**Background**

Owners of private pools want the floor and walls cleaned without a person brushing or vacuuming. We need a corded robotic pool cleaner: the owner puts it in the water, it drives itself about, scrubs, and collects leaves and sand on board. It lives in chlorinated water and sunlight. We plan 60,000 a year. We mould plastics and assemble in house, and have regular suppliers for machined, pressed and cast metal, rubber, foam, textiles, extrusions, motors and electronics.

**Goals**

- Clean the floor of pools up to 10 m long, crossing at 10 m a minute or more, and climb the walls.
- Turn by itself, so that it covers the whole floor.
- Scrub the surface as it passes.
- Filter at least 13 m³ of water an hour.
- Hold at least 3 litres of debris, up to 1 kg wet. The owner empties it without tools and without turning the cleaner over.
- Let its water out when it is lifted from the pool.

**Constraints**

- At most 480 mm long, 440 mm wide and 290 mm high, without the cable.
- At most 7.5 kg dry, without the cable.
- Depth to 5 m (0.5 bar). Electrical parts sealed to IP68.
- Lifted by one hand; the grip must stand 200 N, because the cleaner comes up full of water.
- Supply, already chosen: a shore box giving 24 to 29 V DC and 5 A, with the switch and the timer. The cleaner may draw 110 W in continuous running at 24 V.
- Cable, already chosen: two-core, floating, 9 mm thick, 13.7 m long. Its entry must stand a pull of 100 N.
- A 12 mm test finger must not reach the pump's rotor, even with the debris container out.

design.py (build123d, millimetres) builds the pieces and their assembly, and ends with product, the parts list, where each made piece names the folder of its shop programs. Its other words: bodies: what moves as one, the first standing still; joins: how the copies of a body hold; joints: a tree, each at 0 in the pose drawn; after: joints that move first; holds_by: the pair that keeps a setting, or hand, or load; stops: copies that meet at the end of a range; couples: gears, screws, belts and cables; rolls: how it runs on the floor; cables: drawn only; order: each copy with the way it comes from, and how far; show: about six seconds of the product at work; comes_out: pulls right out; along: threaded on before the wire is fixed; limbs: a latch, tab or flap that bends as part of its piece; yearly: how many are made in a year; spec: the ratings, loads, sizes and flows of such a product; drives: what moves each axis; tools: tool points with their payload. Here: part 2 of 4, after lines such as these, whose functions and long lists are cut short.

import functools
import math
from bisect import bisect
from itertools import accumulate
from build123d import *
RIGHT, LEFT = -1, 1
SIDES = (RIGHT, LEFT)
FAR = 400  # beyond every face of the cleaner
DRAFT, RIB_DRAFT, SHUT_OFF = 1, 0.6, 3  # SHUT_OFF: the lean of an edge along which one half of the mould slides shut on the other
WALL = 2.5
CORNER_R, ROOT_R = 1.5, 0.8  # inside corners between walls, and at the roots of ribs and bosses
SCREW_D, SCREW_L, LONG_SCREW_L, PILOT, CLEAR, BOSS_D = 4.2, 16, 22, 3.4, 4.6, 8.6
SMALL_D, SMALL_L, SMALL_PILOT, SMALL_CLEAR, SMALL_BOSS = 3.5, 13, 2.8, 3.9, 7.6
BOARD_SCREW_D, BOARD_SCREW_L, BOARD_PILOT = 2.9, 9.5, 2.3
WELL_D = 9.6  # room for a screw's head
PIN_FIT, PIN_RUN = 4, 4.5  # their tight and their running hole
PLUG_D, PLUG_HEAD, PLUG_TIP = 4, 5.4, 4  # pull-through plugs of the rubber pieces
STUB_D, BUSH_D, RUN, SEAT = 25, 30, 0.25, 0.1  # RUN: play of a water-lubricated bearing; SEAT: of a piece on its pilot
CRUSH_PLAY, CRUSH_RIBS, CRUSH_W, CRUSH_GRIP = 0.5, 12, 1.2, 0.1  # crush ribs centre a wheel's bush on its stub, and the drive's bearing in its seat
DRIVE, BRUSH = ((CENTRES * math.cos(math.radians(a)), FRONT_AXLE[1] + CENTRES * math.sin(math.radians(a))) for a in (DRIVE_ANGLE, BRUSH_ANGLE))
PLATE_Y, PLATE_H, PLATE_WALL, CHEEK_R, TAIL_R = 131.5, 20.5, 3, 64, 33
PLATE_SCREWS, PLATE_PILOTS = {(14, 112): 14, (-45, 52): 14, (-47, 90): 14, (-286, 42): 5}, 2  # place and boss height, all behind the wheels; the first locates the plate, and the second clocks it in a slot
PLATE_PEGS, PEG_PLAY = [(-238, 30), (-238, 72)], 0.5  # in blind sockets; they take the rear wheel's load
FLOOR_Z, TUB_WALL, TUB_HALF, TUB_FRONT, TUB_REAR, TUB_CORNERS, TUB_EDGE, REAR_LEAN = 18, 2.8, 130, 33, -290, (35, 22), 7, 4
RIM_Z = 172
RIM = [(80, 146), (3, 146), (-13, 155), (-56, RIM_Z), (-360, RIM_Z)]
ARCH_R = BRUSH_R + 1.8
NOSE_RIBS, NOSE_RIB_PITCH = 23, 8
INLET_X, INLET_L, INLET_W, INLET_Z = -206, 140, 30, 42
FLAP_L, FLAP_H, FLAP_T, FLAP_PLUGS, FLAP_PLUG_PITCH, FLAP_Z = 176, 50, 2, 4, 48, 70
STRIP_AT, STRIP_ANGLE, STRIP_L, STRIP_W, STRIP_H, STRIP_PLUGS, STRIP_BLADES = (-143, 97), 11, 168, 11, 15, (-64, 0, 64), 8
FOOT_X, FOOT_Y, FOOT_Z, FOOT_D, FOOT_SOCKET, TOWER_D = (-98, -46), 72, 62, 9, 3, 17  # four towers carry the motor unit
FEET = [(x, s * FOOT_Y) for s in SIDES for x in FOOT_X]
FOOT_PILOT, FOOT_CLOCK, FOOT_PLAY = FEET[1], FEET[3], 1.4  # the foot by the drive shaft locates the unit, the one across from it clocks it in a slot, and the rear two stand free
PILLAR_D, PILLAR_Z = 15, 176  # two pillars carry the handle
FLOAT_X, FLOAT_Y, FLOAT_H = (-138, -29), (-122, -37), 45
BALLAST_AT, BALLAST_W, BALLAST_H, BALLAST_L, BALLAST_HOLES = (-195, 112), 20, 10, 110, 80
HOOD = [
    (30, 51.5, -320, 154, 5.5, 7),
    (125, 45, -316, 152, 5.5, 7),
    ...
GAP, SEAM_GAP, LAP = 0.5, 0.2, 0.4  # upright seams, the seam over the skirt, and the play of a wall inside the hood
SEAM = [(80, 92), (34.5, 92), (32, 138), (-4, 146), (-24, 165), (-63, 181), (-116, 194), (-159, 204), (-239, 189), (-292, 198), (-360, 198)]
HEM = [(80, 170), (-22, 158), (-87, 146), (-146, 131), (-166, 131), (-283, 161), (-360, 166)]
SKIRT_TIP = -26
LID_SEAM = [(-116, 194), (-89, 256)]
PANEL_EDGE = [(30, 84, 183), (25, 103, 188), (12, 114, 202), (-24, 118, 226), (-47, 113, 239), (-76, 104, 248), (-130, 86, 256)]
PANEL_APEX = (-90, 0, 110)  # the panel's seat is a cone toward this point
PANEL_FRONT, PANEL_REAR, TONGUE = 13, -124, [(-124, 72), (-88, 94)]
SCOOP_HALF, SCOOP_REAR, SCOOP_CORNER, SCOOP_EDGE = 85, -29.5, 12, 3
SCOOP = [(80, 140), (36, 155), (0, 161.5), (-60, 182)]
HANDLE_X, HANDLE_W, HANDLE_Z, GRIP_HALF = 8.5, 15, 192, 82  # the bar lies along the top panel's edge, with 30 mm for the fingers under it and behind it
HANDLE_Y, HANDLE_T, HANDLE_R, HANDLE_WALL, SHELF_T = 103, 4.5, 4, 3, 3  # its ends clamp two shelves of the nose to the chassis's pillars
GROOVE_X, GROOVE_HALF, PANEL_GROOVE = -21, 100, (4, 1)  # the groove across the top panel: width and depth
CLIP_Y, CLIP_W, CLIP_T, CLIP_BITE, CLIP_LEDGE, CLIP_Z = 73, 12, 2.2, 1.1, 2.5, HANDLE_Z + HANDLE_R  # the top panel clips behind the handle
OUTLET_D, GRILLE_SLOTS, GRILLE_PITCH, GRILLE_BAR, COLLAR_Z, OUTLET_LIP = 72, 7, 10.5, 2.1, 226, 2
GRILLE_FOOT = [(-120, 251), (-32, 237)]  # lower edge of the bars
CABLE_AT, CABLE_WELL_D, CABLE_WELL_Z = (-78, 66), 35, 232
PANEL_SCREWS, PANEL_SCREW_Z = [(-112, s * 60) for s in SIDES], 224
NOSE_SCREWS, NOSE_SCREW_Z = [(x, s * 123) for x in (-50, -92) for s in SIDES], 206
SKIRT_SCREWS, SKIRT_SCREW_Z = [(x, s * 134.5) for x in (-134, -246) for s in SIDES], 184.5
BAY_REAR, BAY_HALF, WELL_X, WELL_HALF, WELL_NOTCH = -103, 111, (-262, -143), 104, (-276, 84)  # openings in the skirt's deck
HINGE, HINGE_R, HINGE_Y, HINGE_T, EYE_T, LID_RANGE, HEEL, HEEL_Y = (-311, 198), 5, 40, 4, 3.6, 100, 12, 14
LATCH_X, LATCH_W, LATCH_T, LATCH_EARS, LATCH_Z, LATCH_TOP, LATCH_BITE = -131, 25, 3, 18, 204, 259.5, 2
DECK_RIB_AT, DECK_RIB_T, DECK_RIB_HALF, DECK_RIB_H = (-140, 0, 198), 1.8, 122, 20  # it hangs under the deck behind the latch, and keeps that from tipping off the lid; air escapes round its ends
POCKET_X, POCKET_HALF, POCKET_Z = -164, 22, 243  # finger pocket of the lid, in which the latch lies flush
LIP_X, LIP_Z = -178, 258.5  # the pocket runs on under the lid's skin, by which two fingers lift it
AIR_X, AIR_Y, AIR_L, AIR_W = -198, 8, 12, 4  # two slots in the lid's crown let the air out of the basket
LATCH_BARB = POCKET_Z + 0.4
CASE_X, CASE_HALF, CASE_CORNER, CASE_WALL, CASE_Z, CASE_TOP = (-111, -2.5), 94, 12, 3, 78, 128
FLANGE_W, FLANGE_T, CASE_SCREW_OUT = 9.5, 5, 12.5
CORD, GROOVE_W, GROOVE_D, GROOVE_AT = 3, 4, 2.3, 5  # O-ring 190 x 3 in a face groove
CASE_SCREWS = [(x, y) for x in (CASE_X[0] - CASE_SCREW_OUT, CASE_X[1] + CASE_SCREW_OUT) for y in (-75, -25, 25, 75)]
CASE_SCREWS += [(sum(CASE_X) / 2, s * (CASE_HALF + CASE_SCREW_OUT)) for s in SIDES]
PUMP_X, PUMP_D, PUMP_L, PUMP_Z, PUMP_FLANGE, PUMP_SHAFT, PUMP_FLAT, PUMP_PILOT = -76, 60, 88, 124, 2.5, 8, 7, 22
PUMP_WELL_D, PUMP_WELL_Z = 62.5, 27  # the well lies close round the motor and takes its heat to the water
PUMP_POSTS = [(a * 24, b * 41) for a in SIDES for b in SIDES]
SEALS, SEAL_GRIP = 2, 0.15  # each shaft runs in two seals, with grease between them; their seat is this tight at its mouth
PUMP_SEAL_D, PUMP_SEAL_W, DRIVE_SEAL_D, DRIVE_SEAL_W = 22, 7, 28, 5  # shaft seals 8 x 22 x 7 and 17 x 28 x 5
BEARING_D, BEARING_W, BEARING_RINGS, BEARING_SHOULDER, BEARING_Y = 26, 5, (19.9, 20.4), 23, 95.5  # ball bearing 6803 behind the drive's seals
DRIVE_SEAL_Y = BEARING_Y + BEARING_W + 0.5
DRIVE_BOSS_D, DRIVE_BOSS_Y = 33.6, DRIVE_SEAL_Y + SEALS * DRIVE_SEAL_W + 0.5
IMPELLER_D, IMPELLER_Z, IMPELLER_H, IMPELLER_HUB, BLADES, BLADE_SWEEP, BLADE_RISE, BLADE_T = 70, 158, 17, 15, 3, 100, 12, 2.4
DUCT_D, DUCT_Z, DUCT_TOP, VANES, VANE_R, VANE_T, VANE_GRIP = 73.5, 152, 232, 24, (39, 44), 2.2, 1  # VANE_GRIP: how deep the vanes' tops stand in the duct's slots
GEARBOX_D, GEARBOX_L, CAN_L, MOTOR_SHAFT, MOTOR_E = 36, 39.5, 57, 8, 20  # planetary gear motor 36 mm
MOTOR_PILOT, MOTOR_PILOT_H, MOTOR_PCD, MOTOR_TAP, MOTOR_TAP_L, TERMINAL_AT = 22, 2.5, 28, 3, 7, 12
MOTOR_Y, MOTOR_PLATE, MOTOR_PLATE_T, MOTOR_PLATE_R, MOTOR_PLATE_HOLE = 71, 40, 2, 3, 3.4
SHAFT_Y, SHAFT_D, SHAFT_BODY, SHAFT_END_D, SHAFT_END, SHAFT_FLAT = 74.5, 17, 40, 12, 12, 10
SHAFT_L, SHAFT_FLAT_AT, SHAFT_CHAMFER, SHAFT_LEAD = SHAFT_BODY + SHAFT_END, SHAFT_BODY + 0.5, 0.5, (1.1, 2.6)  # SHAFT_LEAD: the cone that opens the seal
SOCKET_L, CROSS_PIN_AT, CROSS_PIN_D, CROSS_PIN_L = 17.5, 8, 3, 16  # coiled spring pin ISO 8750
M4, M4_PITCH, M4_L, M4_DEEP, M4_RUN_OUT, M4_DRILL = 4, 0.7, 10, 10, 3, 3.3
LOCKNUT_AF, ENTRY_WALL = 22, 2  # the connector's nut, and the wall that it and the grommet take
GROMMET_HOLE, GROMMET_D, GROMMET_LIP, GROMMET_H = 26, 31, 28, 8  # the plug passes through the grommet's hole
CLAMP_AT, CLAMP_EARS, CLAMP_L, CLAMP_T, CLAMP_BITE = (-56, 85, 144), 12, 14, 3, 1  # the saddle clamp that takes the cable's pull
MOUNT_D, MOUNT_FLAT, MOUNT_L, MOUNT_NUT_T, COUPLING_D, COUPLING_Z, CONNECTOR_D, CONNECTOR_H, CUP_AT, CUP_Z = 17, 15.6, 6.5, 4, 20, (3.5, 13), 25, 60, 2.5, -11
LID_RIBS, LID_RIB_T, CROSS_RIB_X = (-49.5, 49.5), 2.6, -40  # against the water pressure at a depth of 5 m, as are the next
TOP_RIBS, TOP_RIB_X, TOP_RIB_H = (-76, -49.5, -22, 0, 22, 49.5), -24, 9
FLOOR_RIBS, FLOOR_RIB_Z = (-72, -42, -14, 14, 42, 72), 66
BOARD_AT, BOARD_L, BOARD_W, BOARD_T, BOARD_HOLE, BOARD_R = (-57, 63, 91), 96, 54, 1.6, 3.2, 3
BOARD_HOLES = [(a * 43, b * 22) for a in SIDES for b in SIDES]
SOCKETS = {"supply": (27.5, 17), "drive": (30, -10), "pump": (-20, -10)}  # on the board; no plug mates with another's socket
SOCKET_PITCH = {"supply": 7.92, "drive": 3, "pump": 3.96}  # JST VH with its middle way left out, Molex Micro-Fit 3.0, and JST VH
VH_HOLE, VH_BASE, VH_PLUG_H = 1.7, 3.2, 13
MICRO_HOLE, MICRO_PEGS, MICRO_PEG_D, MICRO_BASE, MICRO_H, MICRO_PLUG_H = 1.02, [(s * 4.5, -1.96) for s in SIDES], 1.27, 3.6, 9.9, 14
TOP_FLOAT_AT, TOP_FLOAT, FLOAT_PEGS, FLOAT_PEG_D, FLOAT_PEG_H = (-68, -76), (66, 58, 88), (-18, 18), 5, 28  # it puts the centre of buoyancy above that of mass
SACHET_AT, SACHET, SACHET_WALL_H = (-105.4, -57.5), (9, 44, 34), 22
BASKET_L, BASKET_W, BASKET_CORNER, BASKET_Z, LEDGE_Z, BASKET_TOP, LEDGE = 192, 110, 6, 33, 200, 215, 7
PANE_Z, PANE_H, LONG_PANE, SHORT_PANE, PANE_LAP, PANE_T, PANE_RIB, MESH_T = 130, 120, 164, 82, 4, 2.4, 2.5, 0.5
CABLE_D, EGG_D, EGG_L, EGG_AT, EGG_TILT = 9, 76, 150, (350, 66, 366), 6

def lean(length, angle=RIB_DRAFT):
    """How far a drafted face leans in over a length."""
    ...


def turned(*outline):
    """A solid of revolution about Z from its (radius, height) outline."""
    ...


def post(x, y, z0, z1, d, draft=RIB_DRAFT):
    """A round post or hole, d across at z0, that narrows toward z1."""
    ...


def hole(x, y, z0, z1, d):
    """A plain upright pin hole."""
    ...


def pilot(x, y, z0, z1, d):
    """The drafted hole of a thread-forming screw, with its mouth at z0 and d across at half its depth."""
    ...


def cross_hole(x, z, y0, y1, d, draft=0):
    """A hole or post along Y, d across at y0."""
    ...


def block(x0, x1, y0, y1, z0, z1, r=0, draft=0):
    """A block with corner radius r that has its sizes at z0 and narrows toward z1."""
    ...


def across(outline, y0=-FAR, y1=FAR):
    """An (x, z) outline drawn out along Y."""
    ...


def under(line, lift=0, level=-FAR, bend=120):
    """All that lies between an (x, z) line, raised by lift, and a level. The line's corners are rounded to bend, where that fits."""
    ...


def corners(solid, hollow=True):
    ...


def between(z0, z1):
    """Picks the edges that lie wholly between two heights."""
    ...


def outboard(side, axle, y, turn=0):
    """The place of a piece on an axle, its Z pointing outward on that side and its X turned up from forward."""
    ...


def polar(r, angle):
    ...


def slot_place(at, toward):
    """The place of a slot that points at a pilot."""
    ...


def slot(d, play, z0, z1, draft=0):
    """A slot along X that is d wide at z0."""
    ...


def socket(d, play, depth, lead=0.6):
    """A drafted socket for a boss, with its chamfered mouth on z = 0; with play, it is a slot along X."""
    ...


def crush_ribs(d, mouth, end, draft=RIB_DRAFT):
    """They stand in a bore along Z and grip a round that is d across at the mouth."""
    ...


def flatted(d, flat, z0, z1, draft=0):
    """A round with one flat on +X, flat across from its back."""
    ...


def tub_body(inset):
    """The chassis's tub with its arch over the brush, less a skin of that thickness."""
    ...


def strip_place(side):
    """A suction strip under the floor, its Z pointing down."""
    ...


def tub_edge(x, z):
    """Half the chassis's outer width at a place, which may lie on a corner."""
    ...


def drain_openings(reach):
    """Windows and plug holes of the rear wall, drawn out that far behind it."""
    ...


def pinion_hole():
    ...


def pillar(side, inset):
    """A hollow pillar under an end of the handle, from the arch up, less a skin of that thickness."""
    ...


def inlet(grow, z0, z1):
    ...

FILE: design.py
def make_chassis():
    floor, arch_top, pillar_top = FLOOR_Z + TUB_WALL, BRUSH[1] + ARCH_R + 1, HANDLE_Z - SHELF_T
    bosses = [(at, PLATE_Y + boss) for at, boss in PLATE_SCREWS.items()] + [(at, PLATE_Y + PLATE_H - PLATE_WALL) for at in PLATE_PEGS]
    root = TUB_HALF - TUB_CORNERS[1]
    with BuildPart() as rim:  # a flange that closes the gap to the hood
        add(hood(WALL + LAP))
        add(under(RIM, -TUB_WALL, bend=20), mode=Mode.SUBTRACT)
    with BuildPart() as pillars:  # each tied to the front and the side wall by a rib
        for side in SIDES:
            add(block(HANDLE_X, TUB_FRONT + 5, side * HANDLE_Y - 1.4, side * HANDLE_Y + 1.4, arch_top - 5, RIM[0][1] - 4, draft=RIB_DRAFT))
            add(block(HANDLE_X - 1.4, HANDLE_X + 1.4, side * HANDLE_Y, side * (TUB_HALF + 5), arch_top - 5, RIM[0][1] - 4, draft=RIB_DRAFT))
            add(pillar(side, 0))
        add(tub_body(TUB_WALL / 2), mode=Mode.INTERSECT)
    with BuildPart() as room:
        add(tub_body(TUB_WALL))
        fillet(corners(room.part, hollow=False).filter_by(between(0, RIM_Z)), CORNER_R)
        add(pillars.solids(), mode=Mode.SUBTRACT)
        fillet(corners(room.part, hollow=False).filter_by(between(0, RIM_Z)), ROOT_R)
    with BuildPart() as chassis:
        add(tub_body(0))
        add(rim.part)
        add(under(RIM, bend=20), mode=Mode.INTERSECT)
        fillet(corners(chassis.part), CORNER_R)
        add([cross_hole(*at, s * root, s * end, BOSS_D + 2 * lean(PLATE_Y - root), RIB_DRAFT) for s in SIDES for at, end in bosses])
        add([post(x, y, RIM_Z, SKIRT_SCREW_Z, BOSS_D) for x, y in SKIRT_SCREWS])
        fillet(corners(chassis.part), ROOT_R)
        with GridLocations(1, NOSE_RIB_PITCH, 1, NOSE_RIBS):
            add(block(TUB_FRONT - 1, TUB_FRONT + 4, -1.3, 1.3, RIM[0][1] - 1, arch_top, draft=RIB_DRAFT))
        add(pillars.solids())
        add(room.part, mode=Mode.SUBTRACT)
        add([inlet(WALL, floor, INLET_Z)] + [post(x, y, floor, FOOT_Z + FOOT_SOCKET, TOWER_D, DRAFT) for x, y in FEET])
        fillet(corners(chassis.part).filter_by(between(floor - 0.1, floor + 0.1)), CORNER_R)
        with Locations(*[(HANDLE_X, s * HANDLE_Y) for s in SIDES]):
            add(post(0, 0, PILLAR_Z, pillar_top, BOSS_D + 0.6))
            with PolarLocations(0, 2, 0, 180):
                add(block(0.4 - PILLAR_D / 2, PILLAR_D / 2 - 0.4, -1.2, 1.2, PILLAR_Z, pillar_top, draft=RIB_DRAFT))
        add([inlet(0, FLOOR_Z, INLET_Z)] + [pillar(s, WALL) for s in SIDES] + [post(x, y, FLOOR_Z, FOOT_Z - TUB_WALL, TOWER_D - 2 * WALL, DRAFT) for x, y in FEET], mode=Mode.SUBTRACT)
        for at in FEET:
            play = 0 if at == FOOT_PILOT else FOOT_PLAY
            seat = socket(FOOT_D + SEAT, play, FOOT_SOCKET) if at in (FOOT_PILOT, FOOT_CLOCK) else socket(FOOT_D + FOOT_PLAY, 0, FOOT_SOCKET)
            with Locations(slot_place(at, FOOT_PILOT)):
                add([seat.moved(Location((0, 0, FOOT_Z + FOOT_SOCKET), (180, 0, 0))), slot(CLEAR, play, FOOT_Z - TUB_WALL, FOOT_Z)], mode=Mode.SUBTRACT)
        holes = [hole(BALLAST_AT[0] + s * BALLAST_HOLES / 2, BALLAST_AT[1], FLOOR_Z, floor, CLEAR) for s in SIDES]
        holes += [hole(x, 0, -TUB_WALL, 0, PLUG_D + 0.2).moved(strip_place(s)) for x in STRIP_PLUGS for s in SIDES]
        holes += [pilot(x, y, SKIRT_SCREW_Z, RIM_Z - TUB_WALL, PILOT) for x, y in SKIRT_SCREWS]
        holes += [pilot(HANDLE_X, s * HANDLE_Y, pillar_top, PILLAR_Z - WALL, PILOT) for s in SIDES]
        holes += [pilot(0, 0, end, tub_edge(*at) - 0.5, PILOT).moved(outboard(s, at, 0)) for s in SIDES for at, end in bosses]
        add(holes + [pinion_hole()] + drain_openings(10), mode=Mode.SUBTRACT)
    return chassis.part


def rubber_plug(x, y, grip):
    """A plug that is pulled through a wall of that thickness, below z = 0."""
    return turned((0, 0), (PLUG_D / 2, 0), (PLUG_D / 2, -grip), (PLUG_HEAD / 2, -grip), (PLUG_HEAD / 2, -grip - 0.8), (1.2, -grip - PLUG_TIP), (0, -grip - PLUG_TIP)).moved(Pos(x, y))


def make_suction_strip():
    with BuildPart() as strip:
        add(block(-STRIP_L / 2, STRIP_L / 2, -STRIP_W / 2, STRIP_W / 2, 0, FLAP_T, 2))
        add(block(-STRIP_L / 2 + 1, STRIP_L / 2 - 1, -1.1, 1.1, FLAP_T, STRIP_H, draft=2))
        with GridLocations(STRIP_L / STRIP_BLADES, 1, STRIP_BLADES - 1, 1):
            add(block(-0.8, 0.8, -2, 2, STRIP_H, 5), mode=Mode.SUBTRACT)
        add([rubber_plug(x, 0, TUB_WALL) for x in STRIP_PLUGS])
    return strip.part


def make_drain_flap():
    """X runs across the cleaner, Y up the rear wall from the plugs, and Z out of the wall."""
    with BuildPart() as flap:
        add(block(-FLAP_L / 2, FLAP_L / 2, 6 - FLAP_H, 6, 0, FLAP_T, 4))
        with GridLocations(FLAP_PLUG_PITCH, 1, FLAP_PLUGS, 1):
            add(rubber_plug(0, 0, TUB_WALL))
    return flap.part


def make_trim_float():
    """It stands on z = 0 round two towers of the chassis, under the ribs of the motor case."""
    plug = (strip_place(RIGHT) * Pos(X=STRIP_PLUGS[-1])).position
    with BuildPart() as foam:
        add(block(*FLOAT_X, *FLOAT_Y, 0, FLOAT_H, 8, DRAFT))
        fillet(foam.edges().group_by(Axis.Z)[-1], 2)
        add([post(x, RIGHT * FOOT_Y, 0, FLOAT_H, TOWER_D + 0.4, DRAFT) for x in FOOT_X], mode=Mode.SUBTRACT)
        add([post(x, RIGHT * FOOT_Y, 0, 2 * CORNER_R, TOWER_D + 2 * CORNER_R, 45) for x in FOOT_X], mode=Mode.SUBTRACT)  # clear of the towers' roots
        add(post(plug.X, plug.Y, 0, PLUG_TIP + 1, 2 * PLUG_HEAD, DRAFT), mode=Mode.SUBTRACT)  # room for a plug of the suction strip
    return foam.part


def make_ballast():
    with BuildPart() as bar:
        Box(BALLAST_W, BALLAST_L, BALLAST_H, align=(Align.CENTER, Align.CENTER, Align.MIN))
        add([hole(0, s * BALLAST_HOLES / 2, 0, BALLAST_H, M4) for s in SIDES], mode=Mode.SUBTRACT)
    return bar.part


# Hood


def even(rows, count):
    """Rows at even steps, on curves that pass through the given ones and never overshoot them."""
    steps = [math.hypot(b[0] - a[0], b[1] - a[1], b[3] - a[3]) for a, b in zip(rows, rows[1:])]
    rates = [[(v - u) / h for u, v in zip(a, b)] for a, b, h in zip(rows, rows[1:], steps)]
    slopes = [rates[0], *([2 * p * q / (p + q) if p * q > 0 else 0 for p, q in zip(a, b)] for a, b in zip(rates, rates[1:])), rates[-1]]
    run, out = [0, *accumulate(steps)], []
    for i in range(count):
        k = min(bisect(run, s := run[-1] * i / (count - 1)), len(steps)) - 1
        t, h = (s - run[k]) / steps[k], steps[k]
        out.append([(1 + 2 * t) * (1 - t) ** 2 * a + t * (1 - t) ** 2 * h * p + t * t * (3 - 2 * t) * b + t * t * (t - 1) * h * q
                    for a, b, p, q in zip(rows[k], rows[k + 1], slopes[k], slopes[k + 1])])
    return out


def hood_plan(z, front, rear, half, full_front, full_rear, count=32):
    points = []
    for k in range(count):
        c, s = polar(-1, math.tau * k / count)
        n = full_front if c > 0 else full_rear
        r = (abs(c) ** n + abs(s) ** n) ** (-1 / n)
        points.append(((front + rear) / 2 + (front - rear) / 2 * r * c, half * r * s, z))
    return Face(Wire([Edge.make_spline(points, periodic=True, parameters=list(range(count + 1)))]))


@functools.cache
def hood(inset):
    """The one skin that nose, panel, lid and skirt are cut from, less that thickness."""
    rows, plans = even(HOOD, 20), []
    for k, (z, front, rear, half, *full) in enumerate(rows):
        low, high = rows[max(k - 1, 0)], rows[min(k + 1, len(rows) - 1)]
        steep = [math.atan2(high[0] - low[0], abs(high[i] - low[i])) for i in (1, 2, 3)]
        drop = inset * math.cos(steep[2])
        a, b, c = ((inset - drop * math.cos(s)) / math.sin(s) for s in steep)
        plans.append(hood_plan(z - drop, front - a, rear + b, half - c, *full))
    with BuildPart() as skin:
        loft(plans)
    return skin.part


def ahead_of_lid(shift=0):
    """All that lies ahead of the slanted seam."""
    (x0, z0), (x1, z1) = LID_SEAM
    at = lambda z: (x0 + shift + (x1 - x0) * (z - z0) / (z1 - z0), z)
    return across([at(60), (120, 60), (120, 300), at(300)])


def panel_seat(lift=0):
    """The cone in which the top panel sits."""
    apex = Vector(PANEL_APEX)
    with BuildPart() as cone:
        for z in (160, 280):
            edge = [apex + (Vector(p) - apex) * (z - apex.Z) / (p[2] - apex.Z) for p in PANEL_EDGE]
            with BuildSketch(Plane.XY.offset(z + lift)):
                with BuildLine():
                    for side in SIDES:
                        Spline(*[(p.X, side * p.Y) for p in edge])
                    for p in (edge[0], edge[-1]):
                        Line((p.X, -p.Y), (p.X, p.Y))
                make_face()
        loft(ruled=True)
    return cone.part


def panel_tongue(grow=0):
    """The panel's rear part, round which the lid is notched."""
    with BuildPart() as tongue:
        with BuildSketch(Plane.XY.offset(LEDGE_Z)) as plan:
            Polygon(*[(x - grow, y + grow) for x, y in TONGUE], *[(x - grow, -y - grow) for x, y in TONGUE[::-1]], align=None)
            fillet(plan.vertices().group_by(Axis.X)[0], 12 + grow)
        extrude(amount=100)
    return tongue.part


def scoop(grow):
    """The grip recess in the nose, open upward."""
    with BuildPart() as recess:
        add(block(SCOOP_REAR - grow - 3, 78, -SCOOP_HALF - grow - 3, SCOOP_HALF + grow + 3, 270, 120, SCOOP_CORNER + grow, SHUT_OFF))
        add(under(SCOOP, -1.15 * grow), mode=Mode.SUBTRACT)
        fillet(corners(recess.part, hollow=False).filter_by(between(0, HANDLE_Z)), SCOOP_EDGE + grow)
    return recess.part


def handle_shelves():
    """They lie between the handle's ends and the chassis's pillars."""
    half = HANDLE_W / 2 - 1
    return [block(HANDLE_X - half, HANDLE_X + half, s * (SCOOP_HALF - 6), s * (HANDLE_Y + half), HANDLE_Z, HANDLE_Z - SHELF_T, half - 0.5, RIB_DRAFT) for s in SIDES]


def over_shelves():
    """The way by which the handle's ends come down on the shelves."""
    half = HANDLE_W / 2 + 0.3
    return [block(HANDLE_X - half, HANDLE_X + half, s * (SCOOP_HALF - 6), s * (HANDLE_Y + half - 1), HANDLE_Z, 250, half - 0.5, -SHUT_OFF) for s in SIDES]


def handle_holes(z0, z1):
    return [hole(HANDLE_X, s * HANDLE_Y, z0, z1, CLEAR) for s in SIDES]


@functools.cache
def nose_outside():
    with BuildPart() as tray:
        add(scoop(WALL))
        add(hood(WALL + LAP), mode=Mode.INTERSECT)  # its walls end just under the top panel
        add(block(HANDLE_X - HANDLE_W / 2 - 1, HANDLE_X + HANDLE_W / 2 + 1, -FAR, FAR, 260, HANDLE_Z, draft=RIB_DRAFT), mode=Mode.SUBTRACT)
        add(handle_shelves())
    with BuildPart() as opening:
        add(panel_seat())
        add(tray.part, mode=Mode.SUBTRACT)
    with BuildPart() as outside:
        add(hood(0))
        add(ahead_of_lid(GAP / 2), mode=Mode.INTERSECT)
        add(opening.part, mode=Mode.SUBTRACT)
        add([scoop(0), *over_shelves(), *handle_holes(HANDLE_Z - SHELF_T, HANDLE_Z)], mode=Mode.SUBTRACT)
    return outside.part


@functools.cache
def nose_room():
    pilots = [post(x, y, NOSE_SCREW_Z, 250, PILOT + 0.2) for x, y in NOSE_SCREWS]
    with BuildPart() as under_panel:  # the recess's walls end free there
        add(hood(WALL))
        add(scoop(WALL), mode=Mode.SUBTRACT)
        add(panel_seat(), mode=Mode.INTERSECT)
    with BuildPart() as room:
        add(hood(WALL))
        add(scoop(WALL), mode=Mode.SUBTRACT)
        fillet(corners(room.part, hollow=False).filter_by(between(SEAM[0][1], HOOD[-2][0])), WALL / 2)
        add(under_panel.part)
        add(handle_shelves() + [post(x, y, 250, NOSE_SCREW_Z, BOSS_D + 0.8) for x, y in NOSE_SCREWS], mode=Mode.SUBTRACT)
        add(over_shelves(), mode=Mode.SUBTRACT)
        add([p.intersect(hood(WALL - 0.3)).solid() for p in pilots])
    return room.part


def make_nose():
    with BuildPart() as nose:
        add(nose_outside())
        add(under(SEAM), mode=Mode.SUBTRACT)
        add(nose_room(), mode=Mode.SUBTRACT)
    return nose.part


def handle_pockets():
    """They are open toward the top panel; the last on each side takes a screw's head."""
    half, ribs = HANDLE_W / 2 - HANDLE_WALL, [-SCOOP_HALF, -51, -17, 17, 51, SCOOP_HALF]
    with BuildPart() as pockets:
        add([block(HANDLE_X - half, HANDLE_X + half, a + 1.2, b - 1.2, HANDLE_Z + HANDLE_WALL, 230, 2, -DRAFT) for a, b in zip(ribs, ribs[1:])])
        fillet(pockets.edges().group_by(Axis.Z)[0], CORNER_R)
    with BuildPart() as ends:
        add([block(HANDLE_X - half, HANDLE_X + half, s * (SCOOP_HALF + 1.2), s * FAR, HANDLE_Z + HANDLE_T, 230, 2, -DRAFT) for s in SIDES])
        fillet(ends.edges().group_by(Axis.Z)[0], 0.5)  # no more, beside the screw's head
    return [*pockets.solids(), *ends.solids()]


def make_handle():
    half, waist = HANDLE_W / 2, HANDLE_Z + HANDLE_R
    back, front, end = HANDLE_X - half, HANDLE_X + half, HANDLE_Y + half - 1
    with BuildPart() as grip:
        add(block(back, front, -FAR, FAR, waist, HANDLE_Z, draft=3))
        fillet(grip.edges().group_by(Axis.Z)[0].filter_by(Axis.Y), HANDLE_R - 1)
    with BuildPart() as rounding:  # only the grip is rounded; the ends lie flat on their shelves
        add(block(-FAR, FAR, -GRIP_HALF, GRIP_HALF, HANDLE_Z, waist, draft=SHUT_OFF))
        add(grip.part, mode=Mode.SUBTRACT)
    with BuildPart() as handle:
        add(block(back, front, -end, end, HANDLE_Z, 230, half - 0.5, RIB_DRAFT))
        add(rounding.solids(), mode=Mode.SUBTRACT)
        for side in SIDES:  # ledges for the top panel's clips
            add(block(back - CLIP_LEDGE, back + 1, side * CLIP_Y - CLIP_W / 2 - 1, side * CLIP_Y + CLIP_W / 2 + 1, CLIP_Z, CLIP_Z + 3, draft=3))
        add(hood(WALL + LAP), mode=Mode.INTERSECT)
        add(handle_pockets() + handle_holes(HANDLE_Z, HANDLE_Z + HANDLE_T), mode=Mode.SUBTRACT)
    return handle.part


def panel_wells(wall):
    """Sunken seats of the cable's grommet and of the two screws; with a wall, their outsides."""
    wells = [(*CABLE_AT, CABLE_WELL_Z, CABLE_WELL_D, ENTRY_WALL)] + [(x, y, PANEL_SCREW_Z + WALL, WELL_D + 0.6, WALL) for x, y in PANEL_SCREWS]
    return [post(x, y, 270, z - floor if wall else z, d + 2 * wall, DRAFT) for x, y, z, d, floor in wells]


def panel_clips(with_clip):
    """The windows over the barbs of the two clips, alone or together with the clips."""
    face, barb_z, top = HANDLE_X - HANDLE_W / 2 - CLIP_LEDGE - 0.3, CLIP_Z - 0.1, 228
    barb = face + 0.3 + CLIP_BITE
    clip = [(face - CLIP_T - 0.7, top), (face - CLIP_T, barb_z - 5), (face - 0.6, barb_z - 5), (barb, barb_z - 0.8)]
    with BuildPart() as clips:
        add([block(-FAR, FAR, s * CLIP_Y - CLIP_W / 2, s * CLIP_Y + CLIP_W / 2, top, barb_z - 5, draft=SHUT_OFF) for s in SIDES])
        add(across([*(clip if with_clip else [(face - 0.4, top), (face, barb_z)]), (barb, barb_z), (face + 3.2, top)]), mode=Mode.INTERSECT)
    return clips.solids()


def panel_holes():
    with BuildPart() as holes:
        with BuildSketch(Plane((PUMP_X, 0, DUCT_TOP))):
            with GridLocations(GRILLE_PITCH, 1, GRILLE_SLOTS, 1):
                Rectangle(GRILLE_PITCH - GRILLE_BAR, OUTLET_D)
            Circle(OUTLET_D / 2, mode=Mode.INTERSECT)
            Rectangle(OUTLET_D, GRILLE_BAR, mode=Mode.SUBTRACT)
        extrude(amount=32, taper=RIB_DRAFT)
        add([hole(*CABLE_AT, CABLE_WELL_Z - ENTRY_WALL, CABLE_WELL_Z, GROMMET_HOLE)] + [hole(x, y, PANEL_SCREW_Z, PANEL_SCREW_Z + WALL, CLEAR) for x, y in PANEL_SCREWS])
    return holes.solids()


def outlet_ring(z0, z1, bore):
    grow = lean(z1 - z0)
    return turned((bore / 2 - grow, z0), (bore / 2 + 2 + grow, z0), (bore / 2 + 2, z1), (bore / 2, z1)).moved(Pos(PUMP_X, 0))


@functools.cache
def panel_outside():
    with BuildPart() as lip:
        add(outlet_ring(DUCT_TOP, 270, OUTLET_D + 4))
        add(hood(-OUTLET_LIP), mode=Mode.INTERSECT)
    with BuildPart() as groove:
        add(block(GROOVE_X - PANEL_GROOVE[0] / 2, GROOVE_X + PANEL_GROOVE[0] / 2, -GROOVE_HALF, GROOVE_HALF, 240, 222, 1.5, DRAFT))
        add(hood(PANEL_GROOVE[1]), mode=Mode.SUBTRACT)
    with BuildPart() as outside:
        add(hood(0))
        add(lip.part)
        add(groove.part, mode=Mode.SUBTRACT)
        add(panel_wells(0) + panel_clips(False), mode=Mode.SUBTRACT)
    return outside.part


@functools.cache
def panel_room():
    half = GRILLE_BAR / 2 + lean(270 - DUCT_TOP)
    with BuildPart() as grille:
        with Locations((PUMP_X, 0)):
            add(block(-DUCT_D, DUCT_D, -half, half, 270, DUCT_TOP, draft=RIB_DRAFT))
            with GridLocations(GRILLE_PITCH, 1, GRILLE_SLOTS - 1, 1):
                add(block(-half, half, -DUCT_D, DUCT_D, 270, DUCT_TOP, draft=RIB_DRAFT))
        add(hole(PUMP_X, 0, DUCT_TOP, 270, DUCT_D + 2 * WALL + 1), mode=Mode.INTERSECT)
        add(across([*GRILLE_FOOT, *[(x, 270) for x, _ in GRILLE_FOOT[::-1]]]), mode=Mode.INTERSECT)
    with BuildPart() as room:
        add(hood(WALL))
        add([outlet_ring(270, COLLAR_Z, DUCT_D + 2 * WALL - 0.4)] + panel_wells(2), mode=Mode.SUBTRACT)
        fillet(corners(room.part, hollow=False).filter_by(between(COLLAR_Z, FAR)), ROOT_R)
        add(panel_clips(True), mode=Mode.SUBTRACT)
        add(grille.part, mode=Mode.SUBTRACT)
        add(block(PANEL_REAR + 0.1, PANEL_REAR + 2.3, -POCKET_HALF - 4, POCKET_HALF + 4, 262, POCKET_Z - WALL, draft=RIB_DRAFT), mode=Mode.SUBTRACT)  # closes the front of the lid's pocket
    return room.part


@functools.cache
def panel_zone():
    """The part of the hood that is the top panel."""
    with BuildPart() as zone:
        add(ahead_of_lid(GAP / 2))
        add(panel_tongue())
        add(panel_seat(0.6), mode=Mode.INTERSECT)
        add(block(PANEL_FRONT, 200, -SCOOP_HALF, SCOOP_HALF, 150, 290, 8), mode=Mode.SUBTRACT)
    return zone.part


def make_impeller_cover():
    with BuildPart() as cover:
        add(panel_outside())
        add(panel_zone(), mode=Mode.INTERSECT)
        add(panel_room(), mode=Mode.SUBTRACT)
        add(panel_holes(), mode=Mode.SUBTRACT)
    return cover.part


def hinge_holes(inner, outer, d):
    return [cross_hole(*HINGE, s * inner, s * outer, d) for s in SIDES]


def lid_pocket(front, open_top):
    """The finger pocket, which widens and deepens toward its front; with open_top, its mouth in the skin too."""
    floor, half = (lambda x: POCKET_Z - math.copysign(lean(x - LATCH_X), x - LATCH_X)), (lambda x: POCKET_HALF + lean(x - LIP_X))
    top = [(POCKET_X + 0.3, LIP_Z), (POCKET_X, 270), (front, 270)] if open_top else [(POCKET_X + 0.3, LIP_Z), (front, LIP_Z)]
    with BuildPart() as pocket:
        with BuildSketch():
            Polygon((LIP_X, -half(LIP_X)), (front, -half(front)), (front, half(front)), (LIP_X, half(LIP_X)), align=None)
        extrude(amount=FAR)
        add(across([(front, floor(front)), (LIP_X, floor(LIP_X)), (LIP_X, LIP_Z - 0.3), *top]), mode=Mode.INTERSECT)
        fillet(pocket.edges().filter_by(lambda edge: edge.center().X < front - 1 and edge.center().Z < LIP_Z - 1), CORNER_R)
    return pocket.part


def latch_notch():
    """The latch's blade rises through it into the pocket."""
    half = LATCH_W / 2 - lean(POCKET_Z - LATCH_Z, SHUT_OFF) + 1
    return block(LATCH_X - 0.3, PANEL_REAR + 4, -half, half, POCKET_Z - 6, POCKET_Z + 1, 1)


@functools.cache
def lid_outside():
    with BuildPart() as outside:
        add(hood(0))
        add([panel_tongue(GAP), lid_pocket(PANEL_REAR + 8, True), latch_notch()], mode=Mode.SUBTRACT)
        with BuildSketch(Plane.XY.offset(HOOD[-1][0] + 1)):
            with Locations((AIR_X, 0)), GridLocations(1, 2 * AIR_Y, 1, 2):
                SlotOverall(AIR_L, AIR_W)
        extrude(amount=-2 * WALL, mode=Mode.SUBTRACT)
    return outside.part


@functools.cache
def lid_lugs():
    """Two eyes for the hinge pins, and between them two heels that stop the open lid."""
    back = math.radians(270 - LID_RANGE)
    heel = Vector(HINGE) + Vector(polar(HINGE_R + 0.3, back)) + Vector(polar(HEEL, back - math.pi / 2))
    with BuildPart() as blades:
        for y in (-HINGE_Y, -HEEL_Y, HEEL_Y, HINGE_Y):
            add([block(HINGE[0] - 25, HINGE[0] + 25, y - HINGE_T / 2, y + HINGE_T / 2, HINGE[1], HINGE[1] + way * 20, draft=RIB_DRAFT) for way in SIDES])
    with BuildPart() as lugs:
        with BuildSketch(Plane.XZ):
            with Locations(HINGE):
                Circle(HINGE_R)
            Polygon(Vector(HINGE) + Vector(polar(HINGE_R, back)), HINGE, (HINGE[0] + 10, HINGE[1]), (HINGE[0] + 19.5, HINGE[1] + 15), heel, align=None)
        extrude(amount=FAR, both=True)
        add(blades.part, mode=Mode.INTERSECT)
    return lugs.solids()


@functools.cache
def lid_room():
    x, y = BASKET_W / 2 + LEDGE, BASKET_L / 2 + LEDGE
    with BuildPart() as rib:  # it closes the basket's top
        add(block(INLET_X - x - 0.3, INLET_X + x + 0.3, -y - 0.3, y + 0.3, 265, BASKET_TOP + 0.5, BASKET_CORNER + LEDGE, RIB_DRAFT))
        add(block(INLET_X - x + 1.6, INLET_X + x - 1.6, 1.6 - y, y - 1.6, BASKET_TOP, 266, BASKET_CORNER + LEDGE - 2, RIB_DRAFT), mode=Mode.SUBTRACT)
    with BuildPart() as room:
        add(hood(WALL))
        add([rib.part, block(LIP_X - WALL - 0.3, PANEL_REAR + 10, -POCKET_HALF - 3.3, POCKET_HALF + 3.3, 270, POCKET_Z - WALL, 2, RIB_DRAFT)], mode=Mode.SUBTRACT)
        fillet(corners(room.part, hollow=False).filter_by(between(LEDGE_Z, FAR)), ROOT_R)
    return room.part


def make_lid():
    with BuildPart() as lid:
        add(lid_outside())
        add([under(SEAM), ahead_of_lid(-GAP / 2)], mode=Mode.SUBTRACT)
        add(lid_lugs())
        add(lid_room(), mode=Mode.SUBTRACT)
        add(hinge_holes(HINGE_Y - HINGE_T, HINGE_Y + HINGE_T, PIN_RUN), mode=Mode.SUBTRACT)
    return lid.part


LATCH_SCREWS = [(LATCH_X + LATCH_T / 2, s * LATCH_EARS) for s in SIDES]
FORK = HINGE_T / 2 + 0.4 + EYE_T  # each eye of the lid runs in a fork of the skirt, twice this wide

@functools.cache
def skirt_outside():
    x, z = HINGE
    foot = HEM[-1][1] - 8
    half, cheeks = EYE_T / 2 + lean(z - foot), [s * HINGE_Y + t * (FORK - EYE_T / 2) for s in SIDES for t in SIDES]
    with BuildPart() as eyes:
        with BuildSketch(Plane.XZ):
            with Locations(HINGE):
                Circle(HINGE_R)
            Polygon((x - HINGE_R, z), (x - HINGE_R - 1, foot), (x + 11, foot), (x + 11, z - 2), (x + HINGE_R - 1, z), align=None)
        extrude(amount=FAR, both=True)
        add([block(x - 20, x + 20, y - half, y + half, foot, z + 8, draft=RIB_DRAFT) for y in cheeks], mode=Mode.INTERSECT)
    with BuildPart() as outside:
        add(hood(0))
        add(under(SEAM, -SEAM_GAP), mode=Mode.INTERSECT)
        add(block(SKIRT_TIP, FAR, -FAR, FAR, 260, 60, draft=-3), mode=Mode.SUBTRACT)
        add([post(x, y, 170, NOSE_SCREW_Z, WELL_D + 2 * WALL, DRAFT) for x, y in NOSE_SCREWS])
        add([post(x, y, 190, PANEL_SCREW_Z, BOSS_D + 0.6) for x, y in PANEL_SCREWS] + [post(x, y, 190, LATCH_Z, SMALL_BOSS + 0.4) for x, y in LATCH_SCREWS])
        fillet(corners(outside.part), ROOT_R)
        add(eyes.solids() + [block(x - HEEL - 1, x + 8, s * HEEL_Y - half, s * HEEL_Y + half, foot, z - HINGE_R - 0.3, draft=RIB_DRAFT) for s in SIDES])  # with the lid's two stops
        add([block(BAY_REAR, 60, -BAY_HALF, BAY_HALF, 60, 260, 14), hole(PUMP_X, 0, 60, 260, DUCT_D + 2 * WALL + 3), block(*WELL_X, -WELL_HALF, WELL_HALF, 60, 260, 5)], mode=Mode.SUBTRACT)
        add([block(WELL_NOTCH[0], WELL_X[0] + 12, s * WELL_NOTCH[1], s * WELL_HALF, 60, 260, 3) for s in SIDES], mode=Mode.SUBTRACT)  # the basket's hinge passes here
        add([post(x, y, 210, SKIRT_SCREW_Z + WALL, WELL_D, DRAFT) for x, y in SKIRT_SCREWS], mode=Mode.SUBTRACT)
        holes = [pilot(x, y, PANEL_SCREW_Z, 188, PILOT - 0.1) for x, y in PANEL_SCREWS] + [pilot(x, y, LATCH_Z, 188, SMALL_PILOT) for x, y in LATCH_SCREWS]
        add(holes + [hole(x, y, 170, 240, CLEAR) for x, y in SKIRT_SCREWS + NOSE_SCREWS], mode=Mode.SUBTRACT)
    return outside.part


@functools.cache
def skirt_room():
    with BuildPart() as room:
        add(hood(WALL))
        add(under(SEAM, -SEAM_GAP - WALL - 0.1), mode=Mode.INTERSECT)
        fillet(corners(room.part, hollow=False).filter_by(between(HOOD[0][0] + 1, FAR)), WALL / 2)
        add([post(x, y, 200, SKIRT_SCREW_Z, WELL_D + 4, DRAFT) for x, y in SKIRT_SCREWS], mode=Mode.SUBTRACT)
        add(block(-DECK_RIB_T / 2, DECK_RIB_T / 2, -DECK_RIB_HALF, DECK_RIB_HALF, 0, DECK_RIB_H, draft=RIB_DRAFT).moved(Location(DECK_RIB_AT, (180, 0, 0))), mode=Mode.SUBTRACT)
        fillet(corners(room.part, hollow=False).filter_by(between(SKIRT_SCREW_Z + 0.1, FAR)), ROOT_R)
        add(block(SKIRT_TIP + 12, FAR, -FAR, FAR, 260, 60, draft=-3), mode=Mode.SUBTRACT)
        add([post(x, y, 165, NOSE_SCREW_Z - WALL, WELL_D + 0.6, DRAFT) for x, y in NOSE_SCREWS])
    return room.part


def make_skirt():
    with BuildPart() as skirt:
        add(skirt_outside())
        add(under(HEM, bend=40), mode=Mode.SUBTRACT)
        add(skirt_room(), mode=Mode.SUBTRACT)
        add(hinge_holes(HINGE_Y - FORK - 1, HINGE_Y + FORK + 1, PIN_FIT), mode=Mode.SUBTRACT)
    return skirt.part


def latch_taper():
    """The width of the latch's blade, which narrows toward its tip."""
    return block(-2 * LATCH_W, 2 * LATCH_W, -LATCH_W / 2, LATCH_W / 2, 0, LATCH_TOP - LATCH_Z + 1, draft=SHUT_OFF)


def make_lid_latch():
    """Its origin is the foot of the blade's rear face."""
    high, top = LATCH_BARB - LATCH_Z, LATCH_TOP - LATCH_Z
    back = -lean(high - LATCH_T)
    with BuildPart() as latch:
        add(across([(0.6, 0), (LATCH_T + 0.6, 0), (LATCH_T + 0.6, LATCH_T), (LATCH_T - 0.2, top), (1.2, top), (-LATCH_BITE, high + 0.8), (-LATCH_BITE, high), (back + 0.6, high), (0.6, LATCH_T)]))
        add(latch_taper(), mode=Mode.INTERSECT)
        add(block(0.6, 9, -LATCH_EARS, LATCH_EARS, 0, LATCH_T))
        fillet(corners(latch.part).filter_by(Axis.Y).sort_by(Axis.Z)[0], ROOT_R)
        add([hole(x - LATCH_X, y, 0, LATCH_T, 10) for x, y in LATCH_SCREWS])
        add([hole(x - LATCH_X, y, 0, LATCH_T, SMALL_CLEAR) for x, y in LATCH_SCREWS], mode=Mode.SUBTRACT)
    return latch.part


# Motor unit


def case_block(out, z0, z1, draft=0):
    """The motor case's inner outline, widened by out."""
    return block(CASE_X[0] - out, CASE_X[1] + out, -CASE_HALF - out, CASE_HALF + out, z0, z1, CASE_CORNER + out, draft)


def case_ears(z0, z1):
    return [post(x, y, z0, z1, SMALL_BOSS + 3, DRAFT) for x, y in CASE_SCREWS]


def case_box(out):
    """out is 0 for the room, and the wall for the outside."""
    with BuildPart() as box:
        add(case_block(out, CASE_TOP, CASE_Z + CASE_WALL - out, RIB_DRAFT))
        fillet(box.edges().group_by(Axis.Z)[0], out + 2.5)
    return box.part


def case_body(out):
    """The box with its well for the pump motor."""
    floor = CASE_Z + CASE_WALL - out
    with BuildPart() as body:
        add(post(PUMP_X, 0, floor + 6, PUMP_WELL_Z + CASE_WALL - out, PUMP_WELL_D + 2 * out + 2 * lean(6)))
        fillet(body.edges().group_by(Axis.Z)[0], out + 2.5)
        add(case_box(out))
        if out:
            fillet(corners(body.part), CORNER_R)
    return body.part


def drive_bore(reach):
    """The seats of the drive shaft's bearing and seals, drawn out that far beyond the boss."""
    face, bore, bearing, seat = DRIVE_BOSS_Y, BEARING_SHOULDER / 2, (BEARING_D + CRUSH_PLAY) / 2, (DRIVE_SEAL_D - SEAL_GRIP) / 2
    outline = [(0, CASE_HALF - 1), (bore, CASE_HALF - 1), (bore, BEARING_Y), (bearing, BEARING_Y), (bearing, DRIVE_SEAL_Y - 0.3), (bearing + 0.3, DRIVE_SEAL_Y), (seat - lean(SEALS * DRIVE_SEAL_W), DRIVE_SEAL_Y),
               (seat, face - 0.8), (seat + 0.4, face), (seat + 0.4, face + reach), (0, face + reach)]
    return turned(*outline).moved(outboard(RIGHT, DRIVE, 0))


def sachet_pocket(out, z0, z1):
    (x, y), (thick, wide, _) = SACHET_AT, SACHET
    return block(x - thick / 2 - out, x + thick / 2 + out, y - wide / 2 - out, y + wide / 2 + out, z0, z1, out + 1.5, RIB_DRAFT)


def make_motor_case():
    floor, (x, z), half = CASE_Z + CASE_WALL, DRIVE, MOTOR_PLATE / 2
    plate = (-MOTOR_Y - MOTOR_PLATE_T, -MOTOR_Y)
    board_bosses = [(BOARD_AT[0] + a, BOARD_AT[1] + b) for a, b in BOARD_HOLES]
    out, rib = CASE_WALL + 3, LID_RIB_T / 2 + lean(CASE_TOP - floor)
    with BuildPart() as ribbed:  # the ribs run down the walls and across the floor, brace the feet, and end clear of the chassis's arch
        add([case_box(CASE_WALL), case_block(FLANGE_W, CASE_TOP, CASE_TOP - FLANGE_T, DRAFT)])
        add([block(CASE_X[0] - out, CASE_X[1] + out, y - rib, y + rib, CASE_TOP - 1, FLOOR_RIB_Z, draft=RIB_DRAFT) for y in FLOOR_RIBS])
        add([block(a - rib, a + rib, -CASE_HALF - out, CASE_HALF + out, CASE_TOP - 1, FLOOR_RIB_Z, draft=RIB_DRAFT) for a in (FOOT_X[1], PUMP_X, FOOT_X[0])])
        add([post(a, b, floor, FOOT_Z, FOOT_D + 2 * lean(floor - FOOT_Z - FOOT_SOCKET)) for a, b in FEET])
        fillet(corners(ribbed.part).filter_by(lambda edge: edge.center().Z > FLOOR_RIB_Z + 0.1), ROOT_R)
        add(cross_hole(*BRUSH, -FAR, FAR, 2 * (ARCH_R + TUB_WALL + 1)), mode=Mode.SUBTRACT)
    with BuildPart() as case:
        add(case_body(CASE_WALL))
        add(ribbed.part)
        add(case_ears(CASE_TOP, CASE_TOP - FLANGE_T) + [post(a, b, CASE_TOP, CASE_TOP - 12, SMALL_BOSS) for a, b in CASE_SCREWS])
        add(cross_hole(x, z, -CASE_HALF, -DRIVE_BOSS_Y, DRIVE_BOSS_D, DRAFT))
        add(case_body(0), mode=Mode.SUBTRACT)
        add([block(x + s * (half - 1.8), x + s * (half + 3), plate[0] - 2.6, plate[1] + 2.6, floor - 1, z + 4, draft=RIB_DRAFT) for s in SIDES])  # guides of the motor plate
        add(block(x - half - 0.3, x + half + 0.3, plate[0] - 0.3, plate[1] + 0.3, z + 4, z - half, draft=RIB_DRAFT), mode=Mode.SUBTRACT)
        add(block(x - 15, x + 15, 4, 6.5, floor, z - 9, draft=DRAFT))  # the gear motor lies here until the drive shaft carries it
        add(cross_hole(x, z, 3, 8, GEARBOX_D + 1.2), mode=Mode.SUBTRACT)
        add([post(a, b, floor, BOARD_AT[2], 6.4) for a, b in board_bosses] + [sachet_pocket(2.3, floor - 0.5, floor + SACHET_WALL_H)])
        add(sachet_pocket(0.5, floor + SACHET_WALL_H, floor), mode=Mode.SUBTRACT)
        with BuildSketch(Plane((sum(CASE_X) / 2, 0, CASE_TOP))):
            for out, mode in ((GROOVE_AT + GROOVE_W / 2, Mode.ADD), (GROOVE_AT - GROOVE_W / 2, Mode.SUBTRACT)):
                RectangleRounded(CASE_X[1] - CASE_X[0] + 2 * out, 2 * (CASE_HALF + out), CASE_CORNER + out, mode=mode)
        extrude(amount=-GROOVE_D, mode=Mode.SUBTRACT)
        holes = [pilot(a, b, CASE_TOP, CASE_TOP - 12, SMALL_PILOT) for a, b in CASE_SCREWS] + [pilot(a, b, BOARD_AT[2], floor, BOARD_PILOT) for a, b in board_bosses]
        add(holes + [pilot(a, b, FOOT_Z, CASE_Z - 1, PILOT) for a, b in FEET] + [drive_bore(1)], mode=Mode.SUBTRACT)
        with Locations(outboard(RIGHT, DRIVE, 0)):
            add(crush_ribs(BEARING_D, DRIVE_SEAL_Y, BEARING_Y, 0))
    return case.part


LID_TOP = CASE_TOP + CASE_WALL
PUMP_FACE = PUMP_Z + PUMP_FLANGE
PUMP_SEAL_Z = LID_TOP + 1.5
POSTS = [(PUMP_X + x, y) for x, y in PUMP_POSTS]
CLAMP_SCREWS = [(CLAMP_AT[0], CLAMP_AT[1] + s * CLAMP_EARS) for s in SIDES]
RIB_TOP = LID_TOP + TOP_RIB_H


def along_cable(x0, x1, d):
    """A round along the cable where it lies in its clamp, from the clamp's middle."""
    return hole(0, 0, x0, x1, d).moved(Rot(0, 90, 0))


def make_case_lid():
    top, seat = PUMP_SEAL_Z + SEALS * PUMP_SEAL_W + 0.5, (PUMP_SEAL_D - SEAL_GRIP) / 2
    rib_z = DRIVE[1] + MOTOR_PLATE / 2 + 0.3
    with BuildPart() as end_ribs:  # they keep the corners down on the O-ring, and stand inside its line, so that the sealing face doesn't sink
        add(case_block(LID_RIB_T, LID_TOP, RIB_TOP, DRAFT))
        add([case_block(lean(TOP_RIB_H, DRAFT), RIB_TOP, LID_TOP, DRAFT), block(-FAR, FAR, *LID_RIBS, LID_TOP, RIB_TOP)], mode=Mode.SUBTRACT)
    with BuildPart() as ribs:  # those near the pump end at its guide vanes, but for the middle one
        add([block(CASE_X[0] - 7, CASE_X[1] + 7, y - LID_RIB_T / 2, y + LID_RIB_T / 2, LID_TOP, RIB_TOP, draft=DRAFT) for y in TOP_RIBS if y])
        add(end_ribs.solids())
        add(block(TOP_RIB_X - LID_RIB_T / 2, TOP_RIB_X + LID_RIB_T / 2, -CASE_HALF - 7, LID_RIBS[1], LID_TOP, RIB_TOP, draft=DRAFT))
        add(post(PUMP_X, 0, RIB_TOP, LID_TOP, 2 * VANE_R[1] + 6, DRAFT), mode=Mode.SUBTRACT)
        add(block(CASE_X[0] - 7, CASE_X[1] + 7, -1, 1, LID_TOP, RIB_TOP, draft=DRAFT))
    with BuildPart() as saddle:  # the clamp's rib presses the cable down between these two
        with GridLocations(CLAMP_L / 3, 1, 2, 1):
            add(block(-1, 1, -CLAMP_EARS, CLAMP_EARS, LID_TOP - CLAMP_AT[2], -1, draft=RIB_DRAFT))
        add(along_cable(-CLAMP_L, CLAMP_L, CABLE_D), mode=Mode.SUBTRACT)
    with BuildPart() as lip:  # it centres the lid in the case, whose rim comes too close for a root outside it
        add(case_block(-0.3, CASE_TOP, CASE_TOP - 4, 3))
        add(case_block(-2.3, CASE_TOP - 4, CASE_TOP, 3), mode=Mode.SUBTRACT)
    beside_case = lip.faces().sort_by(Axis.Z)[-1].outer_wire()
    with BuildPart() as lid:
        add([case_block(FLANGE_W, CASE_TOP, LID_TOP, DRAFT), post(PUMP_X, 0, LID_TOP, top, PUMP_SEAL_D + 2 * CASE_WALL, DRAFT), ribs.solids().sort_by(SortBy.VOLUME)[-1]])
        for y in (*LID_RIBS, -MOTOR_Y - MOTOR_PLATE_T / 2):  # the last rib also holds the motor plate down
            add(block(CASE_X[0] + 1, CASE_X[1] - 1, y - LID_RIB_T / 2, y + LID_RIB_T / 2, CASE_TOP, rib_z, draft=DRAFT))
        add(block(CROSS_RIB_X - LID_RIB_T / 2, CROSS_RIB_X + LID_RIB_T / 2, *LID_RIBS, CASE_TOP, rib_z, draft=DRAFT))
        add(lip.part)
        fillet(corners(lid.part).filter_by(between(CASE_TOP - 0.1, LID_TOP + 0.1)).filter_by(lambda edge: edge.distance_to(beside_case) > 0.1), ROOT_R)
        add(case_ears(CASE_TOP, LID_TOP) + [post(x, y, LID_TOP, DUCT_Z, SMALL_BOSS + 0.6) for x, y in POSTS])
        add([hole(x, y, PUMP_FACE, CASE_TOP, SMALL_BOSS) for x, y in POSTS])
        add([post(TOP_FLOAT_AT[0] + x, TOP_FLOAT_AT[1], LID_TOP, RIB_TOP + FLOAT_PEG_H, FLOAT_PEG_D + 2 * lean(TOP_RIB_H)) for x in FLOAT_PEGS])
        add([*saddle.part.moved(Pos(CLAMP_AT)).solids()] + [post(x, y, LID_TOP, CLAMP_AT[2], SMALL_BOSS + 0.6) for x, y in CLAMP_SCREWS])
        with Locations((PUMP_X, 0)):
            with PolarLocations(0, VANES):  # guide vanes that keep fingers from the impeller when the basket is out
                add(block(*VANE_R, -VANE_T / 2, VANE_T / 2, LID_TOP, DUCT_Z + VANE_GRIP, draft=RIB_DRAFT))
            add(turned((0, CASE_TOP), (PUMP_PILOT / 2 + 0.1, CASE_TOP), (PUMP_PILOT / 2 + 0.1, LID_TOP - 1), (PUMP_SHAFT / 2 + 0.4, LID_TOP - 1), (PUMP_SHAFT / 2 + 0.4, PUMP_SEAL_Z),
                       (seat - lean(SEALS * PUMP_SEAL_W), PUMP_SEAL_Z), (seat, top - 0.8), (seat + 0.4, top), (0, top)), mode=Mode.SUBTRACT)
        holes = [pilot(x, y, z, z + way * 11.5, SMALL_PILOT) for x, y in POSTS for z, way in ((PUMP_FACE, 1), (DUCT_Z, -1))]
        holes += [pilot(x, y, CLAMP_AT[2], LID_TOP + 1, SMALL_PILOT) for x, y in CLAMP_SCREWS]
        add(holes + [hole(x, y, CASE_TOP, LID_TOP, SMALL_CLEAR) for x, y in CASE_SCREWS], mode=Mode.SUBTRACT)
        with Locations(CABLE_AT):
            add([flatted(MOUNT_D + 0.2, MOUNT_FLAT + 0.2, CASE_TOP, LID_TOP), hole(0, 0, CASE_TOP, LID_TOP - ENTRY_WALL, CONNECTOR_D + 3)], mode=Mode.SUBTRACT)
    return lid.part


def make_cable_clamp():
    """Its origin lies on the cable, which runs along X; both ends of its groove are flared."""
    half, r = CLAMP_L / 2, CABLE_D / 2
    groove = [(r + 1.2, half), (r, half - 3), (r, 1.2), (r - CLAMP_BITE, 0.5)]
    with BuildPart() as clamp:
        add(along_cable(-half, half, CABLE_D + 2 * CLAMP_T + 1))
        add(block(-FAR, FAR, -FAR, FAR, 0, -FAR), mode=Mode.SUBTRACT)
        add(block(-half, half, -CLAMP_EARS - 5, CLAMP_EARS + 5, 0, CLAMP_T, 4))
        add(block(-half, half, -FAR, FAR, 0, 2 * CABLE_D, draft=DRAFT), mode=Mode.INTERSECT)
        add(turned((0, half), *groove, *[(a, -b) for a, b in groove[::-1]], (0, -half)).moved(Rot(0, 90, 0)), mode=Mode.SUBTRACT)
        add([hole(0, s * CLAMP_EARS, 0, CLAMP_T, SMALL_CLEAR) for s in SIDES], mode=Mode.SUBTRACT)
    return clamp.part


def make_cable_grommet():
    """Its Z counts from the floor of the top panel's well. It is slit, to go round the cable, which slides through it."""
    r, neck, low = CABLE_D / 2 + 0.2, GROMMET_HOLE / 2, -ENTRY_WALL
    with BuildPart() as grommet:
        add(turned((r, low), (neck - 2.5, low), (neck - 2.5, low - 2.5), (neck - 0.8, low - 2.5), (GROMMET_LIP / 2, low - 0.6), (GROMMET_LIP / 2, low), (neck, low), (neck, 0),
                   (GROMMET_D / 2, 0), (GROMMET_D / 2, 1.8), (r + 4, 2.2), (r + 3.5, GROMMET_H), (r + 2, GROMMET_H), (r, GROMMET_H - 4)))
        add(block(-GROMMET_D, 0, -0.5, 0.5, -GROMMET_H, GROMMET_H), mode=Mode.SUBTRACT)
    return grommet.part


def make_top_float():
    length, width, high = TOP_FLOAT
    with BuildPart() as foam:
        add(block(-length / 2, length / 2, -width / 2, width / 2, 0, high, 8, DRAFT))
        fillet(foam.edges().group_by(Axis.Z)[-1], 4)
        add([post(x, 0, 0, FLOAT_PEG_H + 1, FLOAT_PEG_D - 0.4) for x in FLOAT_PEGS], mode=Mode.SUBTRACT)
    return foam.part


def make_motor_plate():
    with BuildPart() as plate:
        with BuildSketch():
            RectangleRounded(MOTOR_PLATE, MOTOR_PLATE, MOTOR_PLATE_R)
            Circle(MOTOR_PILOT / 2 + 0.05, mode=Mode.SUBTRACT)
            with PolarLocations(MOTOR_PCD / 2, 4, 45):
                Circle(MOTOR_PLATE_HOLE / 2, mode=Mode.SUBTRACT)
        extrude(amount=MOTOR_PLATE_T)
    return plate.part


def drill_point(d):
    """Height of a 118 degree drill's cone."""
    return d / 2 / math.tan(math.radians(59))


def make_drive_shaft():
    r, end, socket, core = SHAFT_D / 2, SHAFT_END_D / 2, MOTOR_SHAFT / 2, M4_DRILL / 2
    drilled, c = SHAFT_L - M4_DEEP - M4_RUN_OUT, SHAFT_CHAMFER
    with BuildPart() as shaft:
        add(turned((socket + c, 0), (r - c, 0), (r, c), (r, SHAFT_BODY - SHAFT_LEAD[1]), (r - SHAFT_LEAD[0], SHAFT_BODY), (end, SHAFT_BODY), (end, SHAFT_L - c), (end - c, SHAFT_L),
                   (M4 / 2, SHAFT_L), (M4 / 2, SHAFT_L - M4_DEEP), (core, SHAFT_L - M4_DEEP), (core, drilled), (0, drilled - drill_point(M4_DRILL)),
                   (0, SOCKET_L + drill_point(MOTOR_SHAFT)), (socket, SOCKET_L), (socket, c)))
        add(block(SHAFT_FLAT - end, r, -r, r, SHAFT_FLAT_AT, SHAFT_L), mode=Mode.SUBTRACT)
        add(hole(0, 0, -r, r, CROSS_PIN_D).moved(Location((0, 0, CROSS_PIN_AT), (0, 90, 0))), mode=Mode.SUBTRACT)
    return shaft.part


def blade(low, high, reach):
    """One helical blade from the hub to reach; low and high count from its underside."""
    with BuildPart() as body:
        for k in range(7):
            z = 0.3 + BLADE_RISE * (1 - k / 6)
            with BuildSketch(Plane.XZ.rotated((0, 0, BLADE_SWEEP * k / 6))):
                Polygon((IMPELLER_HUB / 2 - 1.5, z + low), (reach, z + low), (reach, z + high), (IMPELLER_HUB / 2 - 1.5, z + high), align=None)
        loft()
    return body.part


def make_impeller():
    with BuildPart() as impeller:
        add(post(0, 0, 0, IMPELLER_H, IMPELLER_HUB))
        with PolarLocations(0, BLADES):
            add(blade(0, BLADE_T, IMPELLER_D / 2))
        add(flatted(PUMP_SHAFT + 0.3, PUMP_FLAT + 0.3, 0, IMPELLER_H - 3, RIB_DRAFT), mode=Mode.SUBTRACT)
        add(hole(0, 0, IMPELLER_H - 3, IMPELLER_H, CLEAR), mode=Mode.SUBTRACT)
    return impeller.part


def make_outlet_duct():
    r, high = DUCT_D / 2, DUCT_TOP - DUCT_Z
    top = r - lean(high)
    with BuildPart() as duct:
        with BuildSketch():
            Circle(r + 7)
            for x, y in PUMP_POSTS[:2]:
                SlotCenterPoint((0, 0), (x, y), SMALL_BOSS + 4)
        extrude(amount=WALL)
        add(turned((0, WALL), (r + WALL + 1, WALL), (r + WALL, WALL + 1.5), (top + WALL, high - 1), (top + WALL - 0.8, high), (0, high)))
        add(turned((0, 0), (r + 2, 0), (r + 0.5, 1.2), (r, 3), (top, high), (0, high)), mode=Mode.SUBTRACT)
        add([hole(x, y, 0, WALL, SMALL_CLEAR) for x, y in PUMP_POSTS], mode=Mode.SUBTRACT)
        with PolarLocations(0, VANES):  # slots that keep the tops of the guide vanes from bending apart
            add(block(r - 1, VANE_R[1] + 0.3, -VANE_T / 2, VANE_T / 2, 0, VANE_GRIP + 0.3, draft=RIB_DRAFT), mode=Mode.SUBTRACT)
    return duct.part


def make_control_board():
    with BuildPart() as board:
        with BuildSketch():
            RectangleRounded(BOARD_L, BOARD_W, BOARD_R)
            with Locations(*BOARD_HOLES):
                Circle(BOARD_HOLE / 2, mode=Mode.SUBTRACT)
            for name, at in SOCKETS.items():
                with Locations(at), GridLocations(SOCKET_PITCH[name], 1, 2, 1):
                    Circle((MICRO_HOLE if name == "drive" else VH_HOLE) / 2, mode=Mode.SUBTRACT)
            with Locations(SOCKETS["drive"]), Locations(*MICRO_PEGS):
                Circle(MICRO_PEG_D / 2, mode=Mode.SUBTRACT)
        extrude(amount=BOARD_T)
    return board.part


# Basket

PANES = [(0, BASKET_W, LONG_PANE), (180, BASKET_W, LONG_PANE), (90, BASKET_L, SHORT_PANE), (270, BASKET_L, SHORT_PANE)]
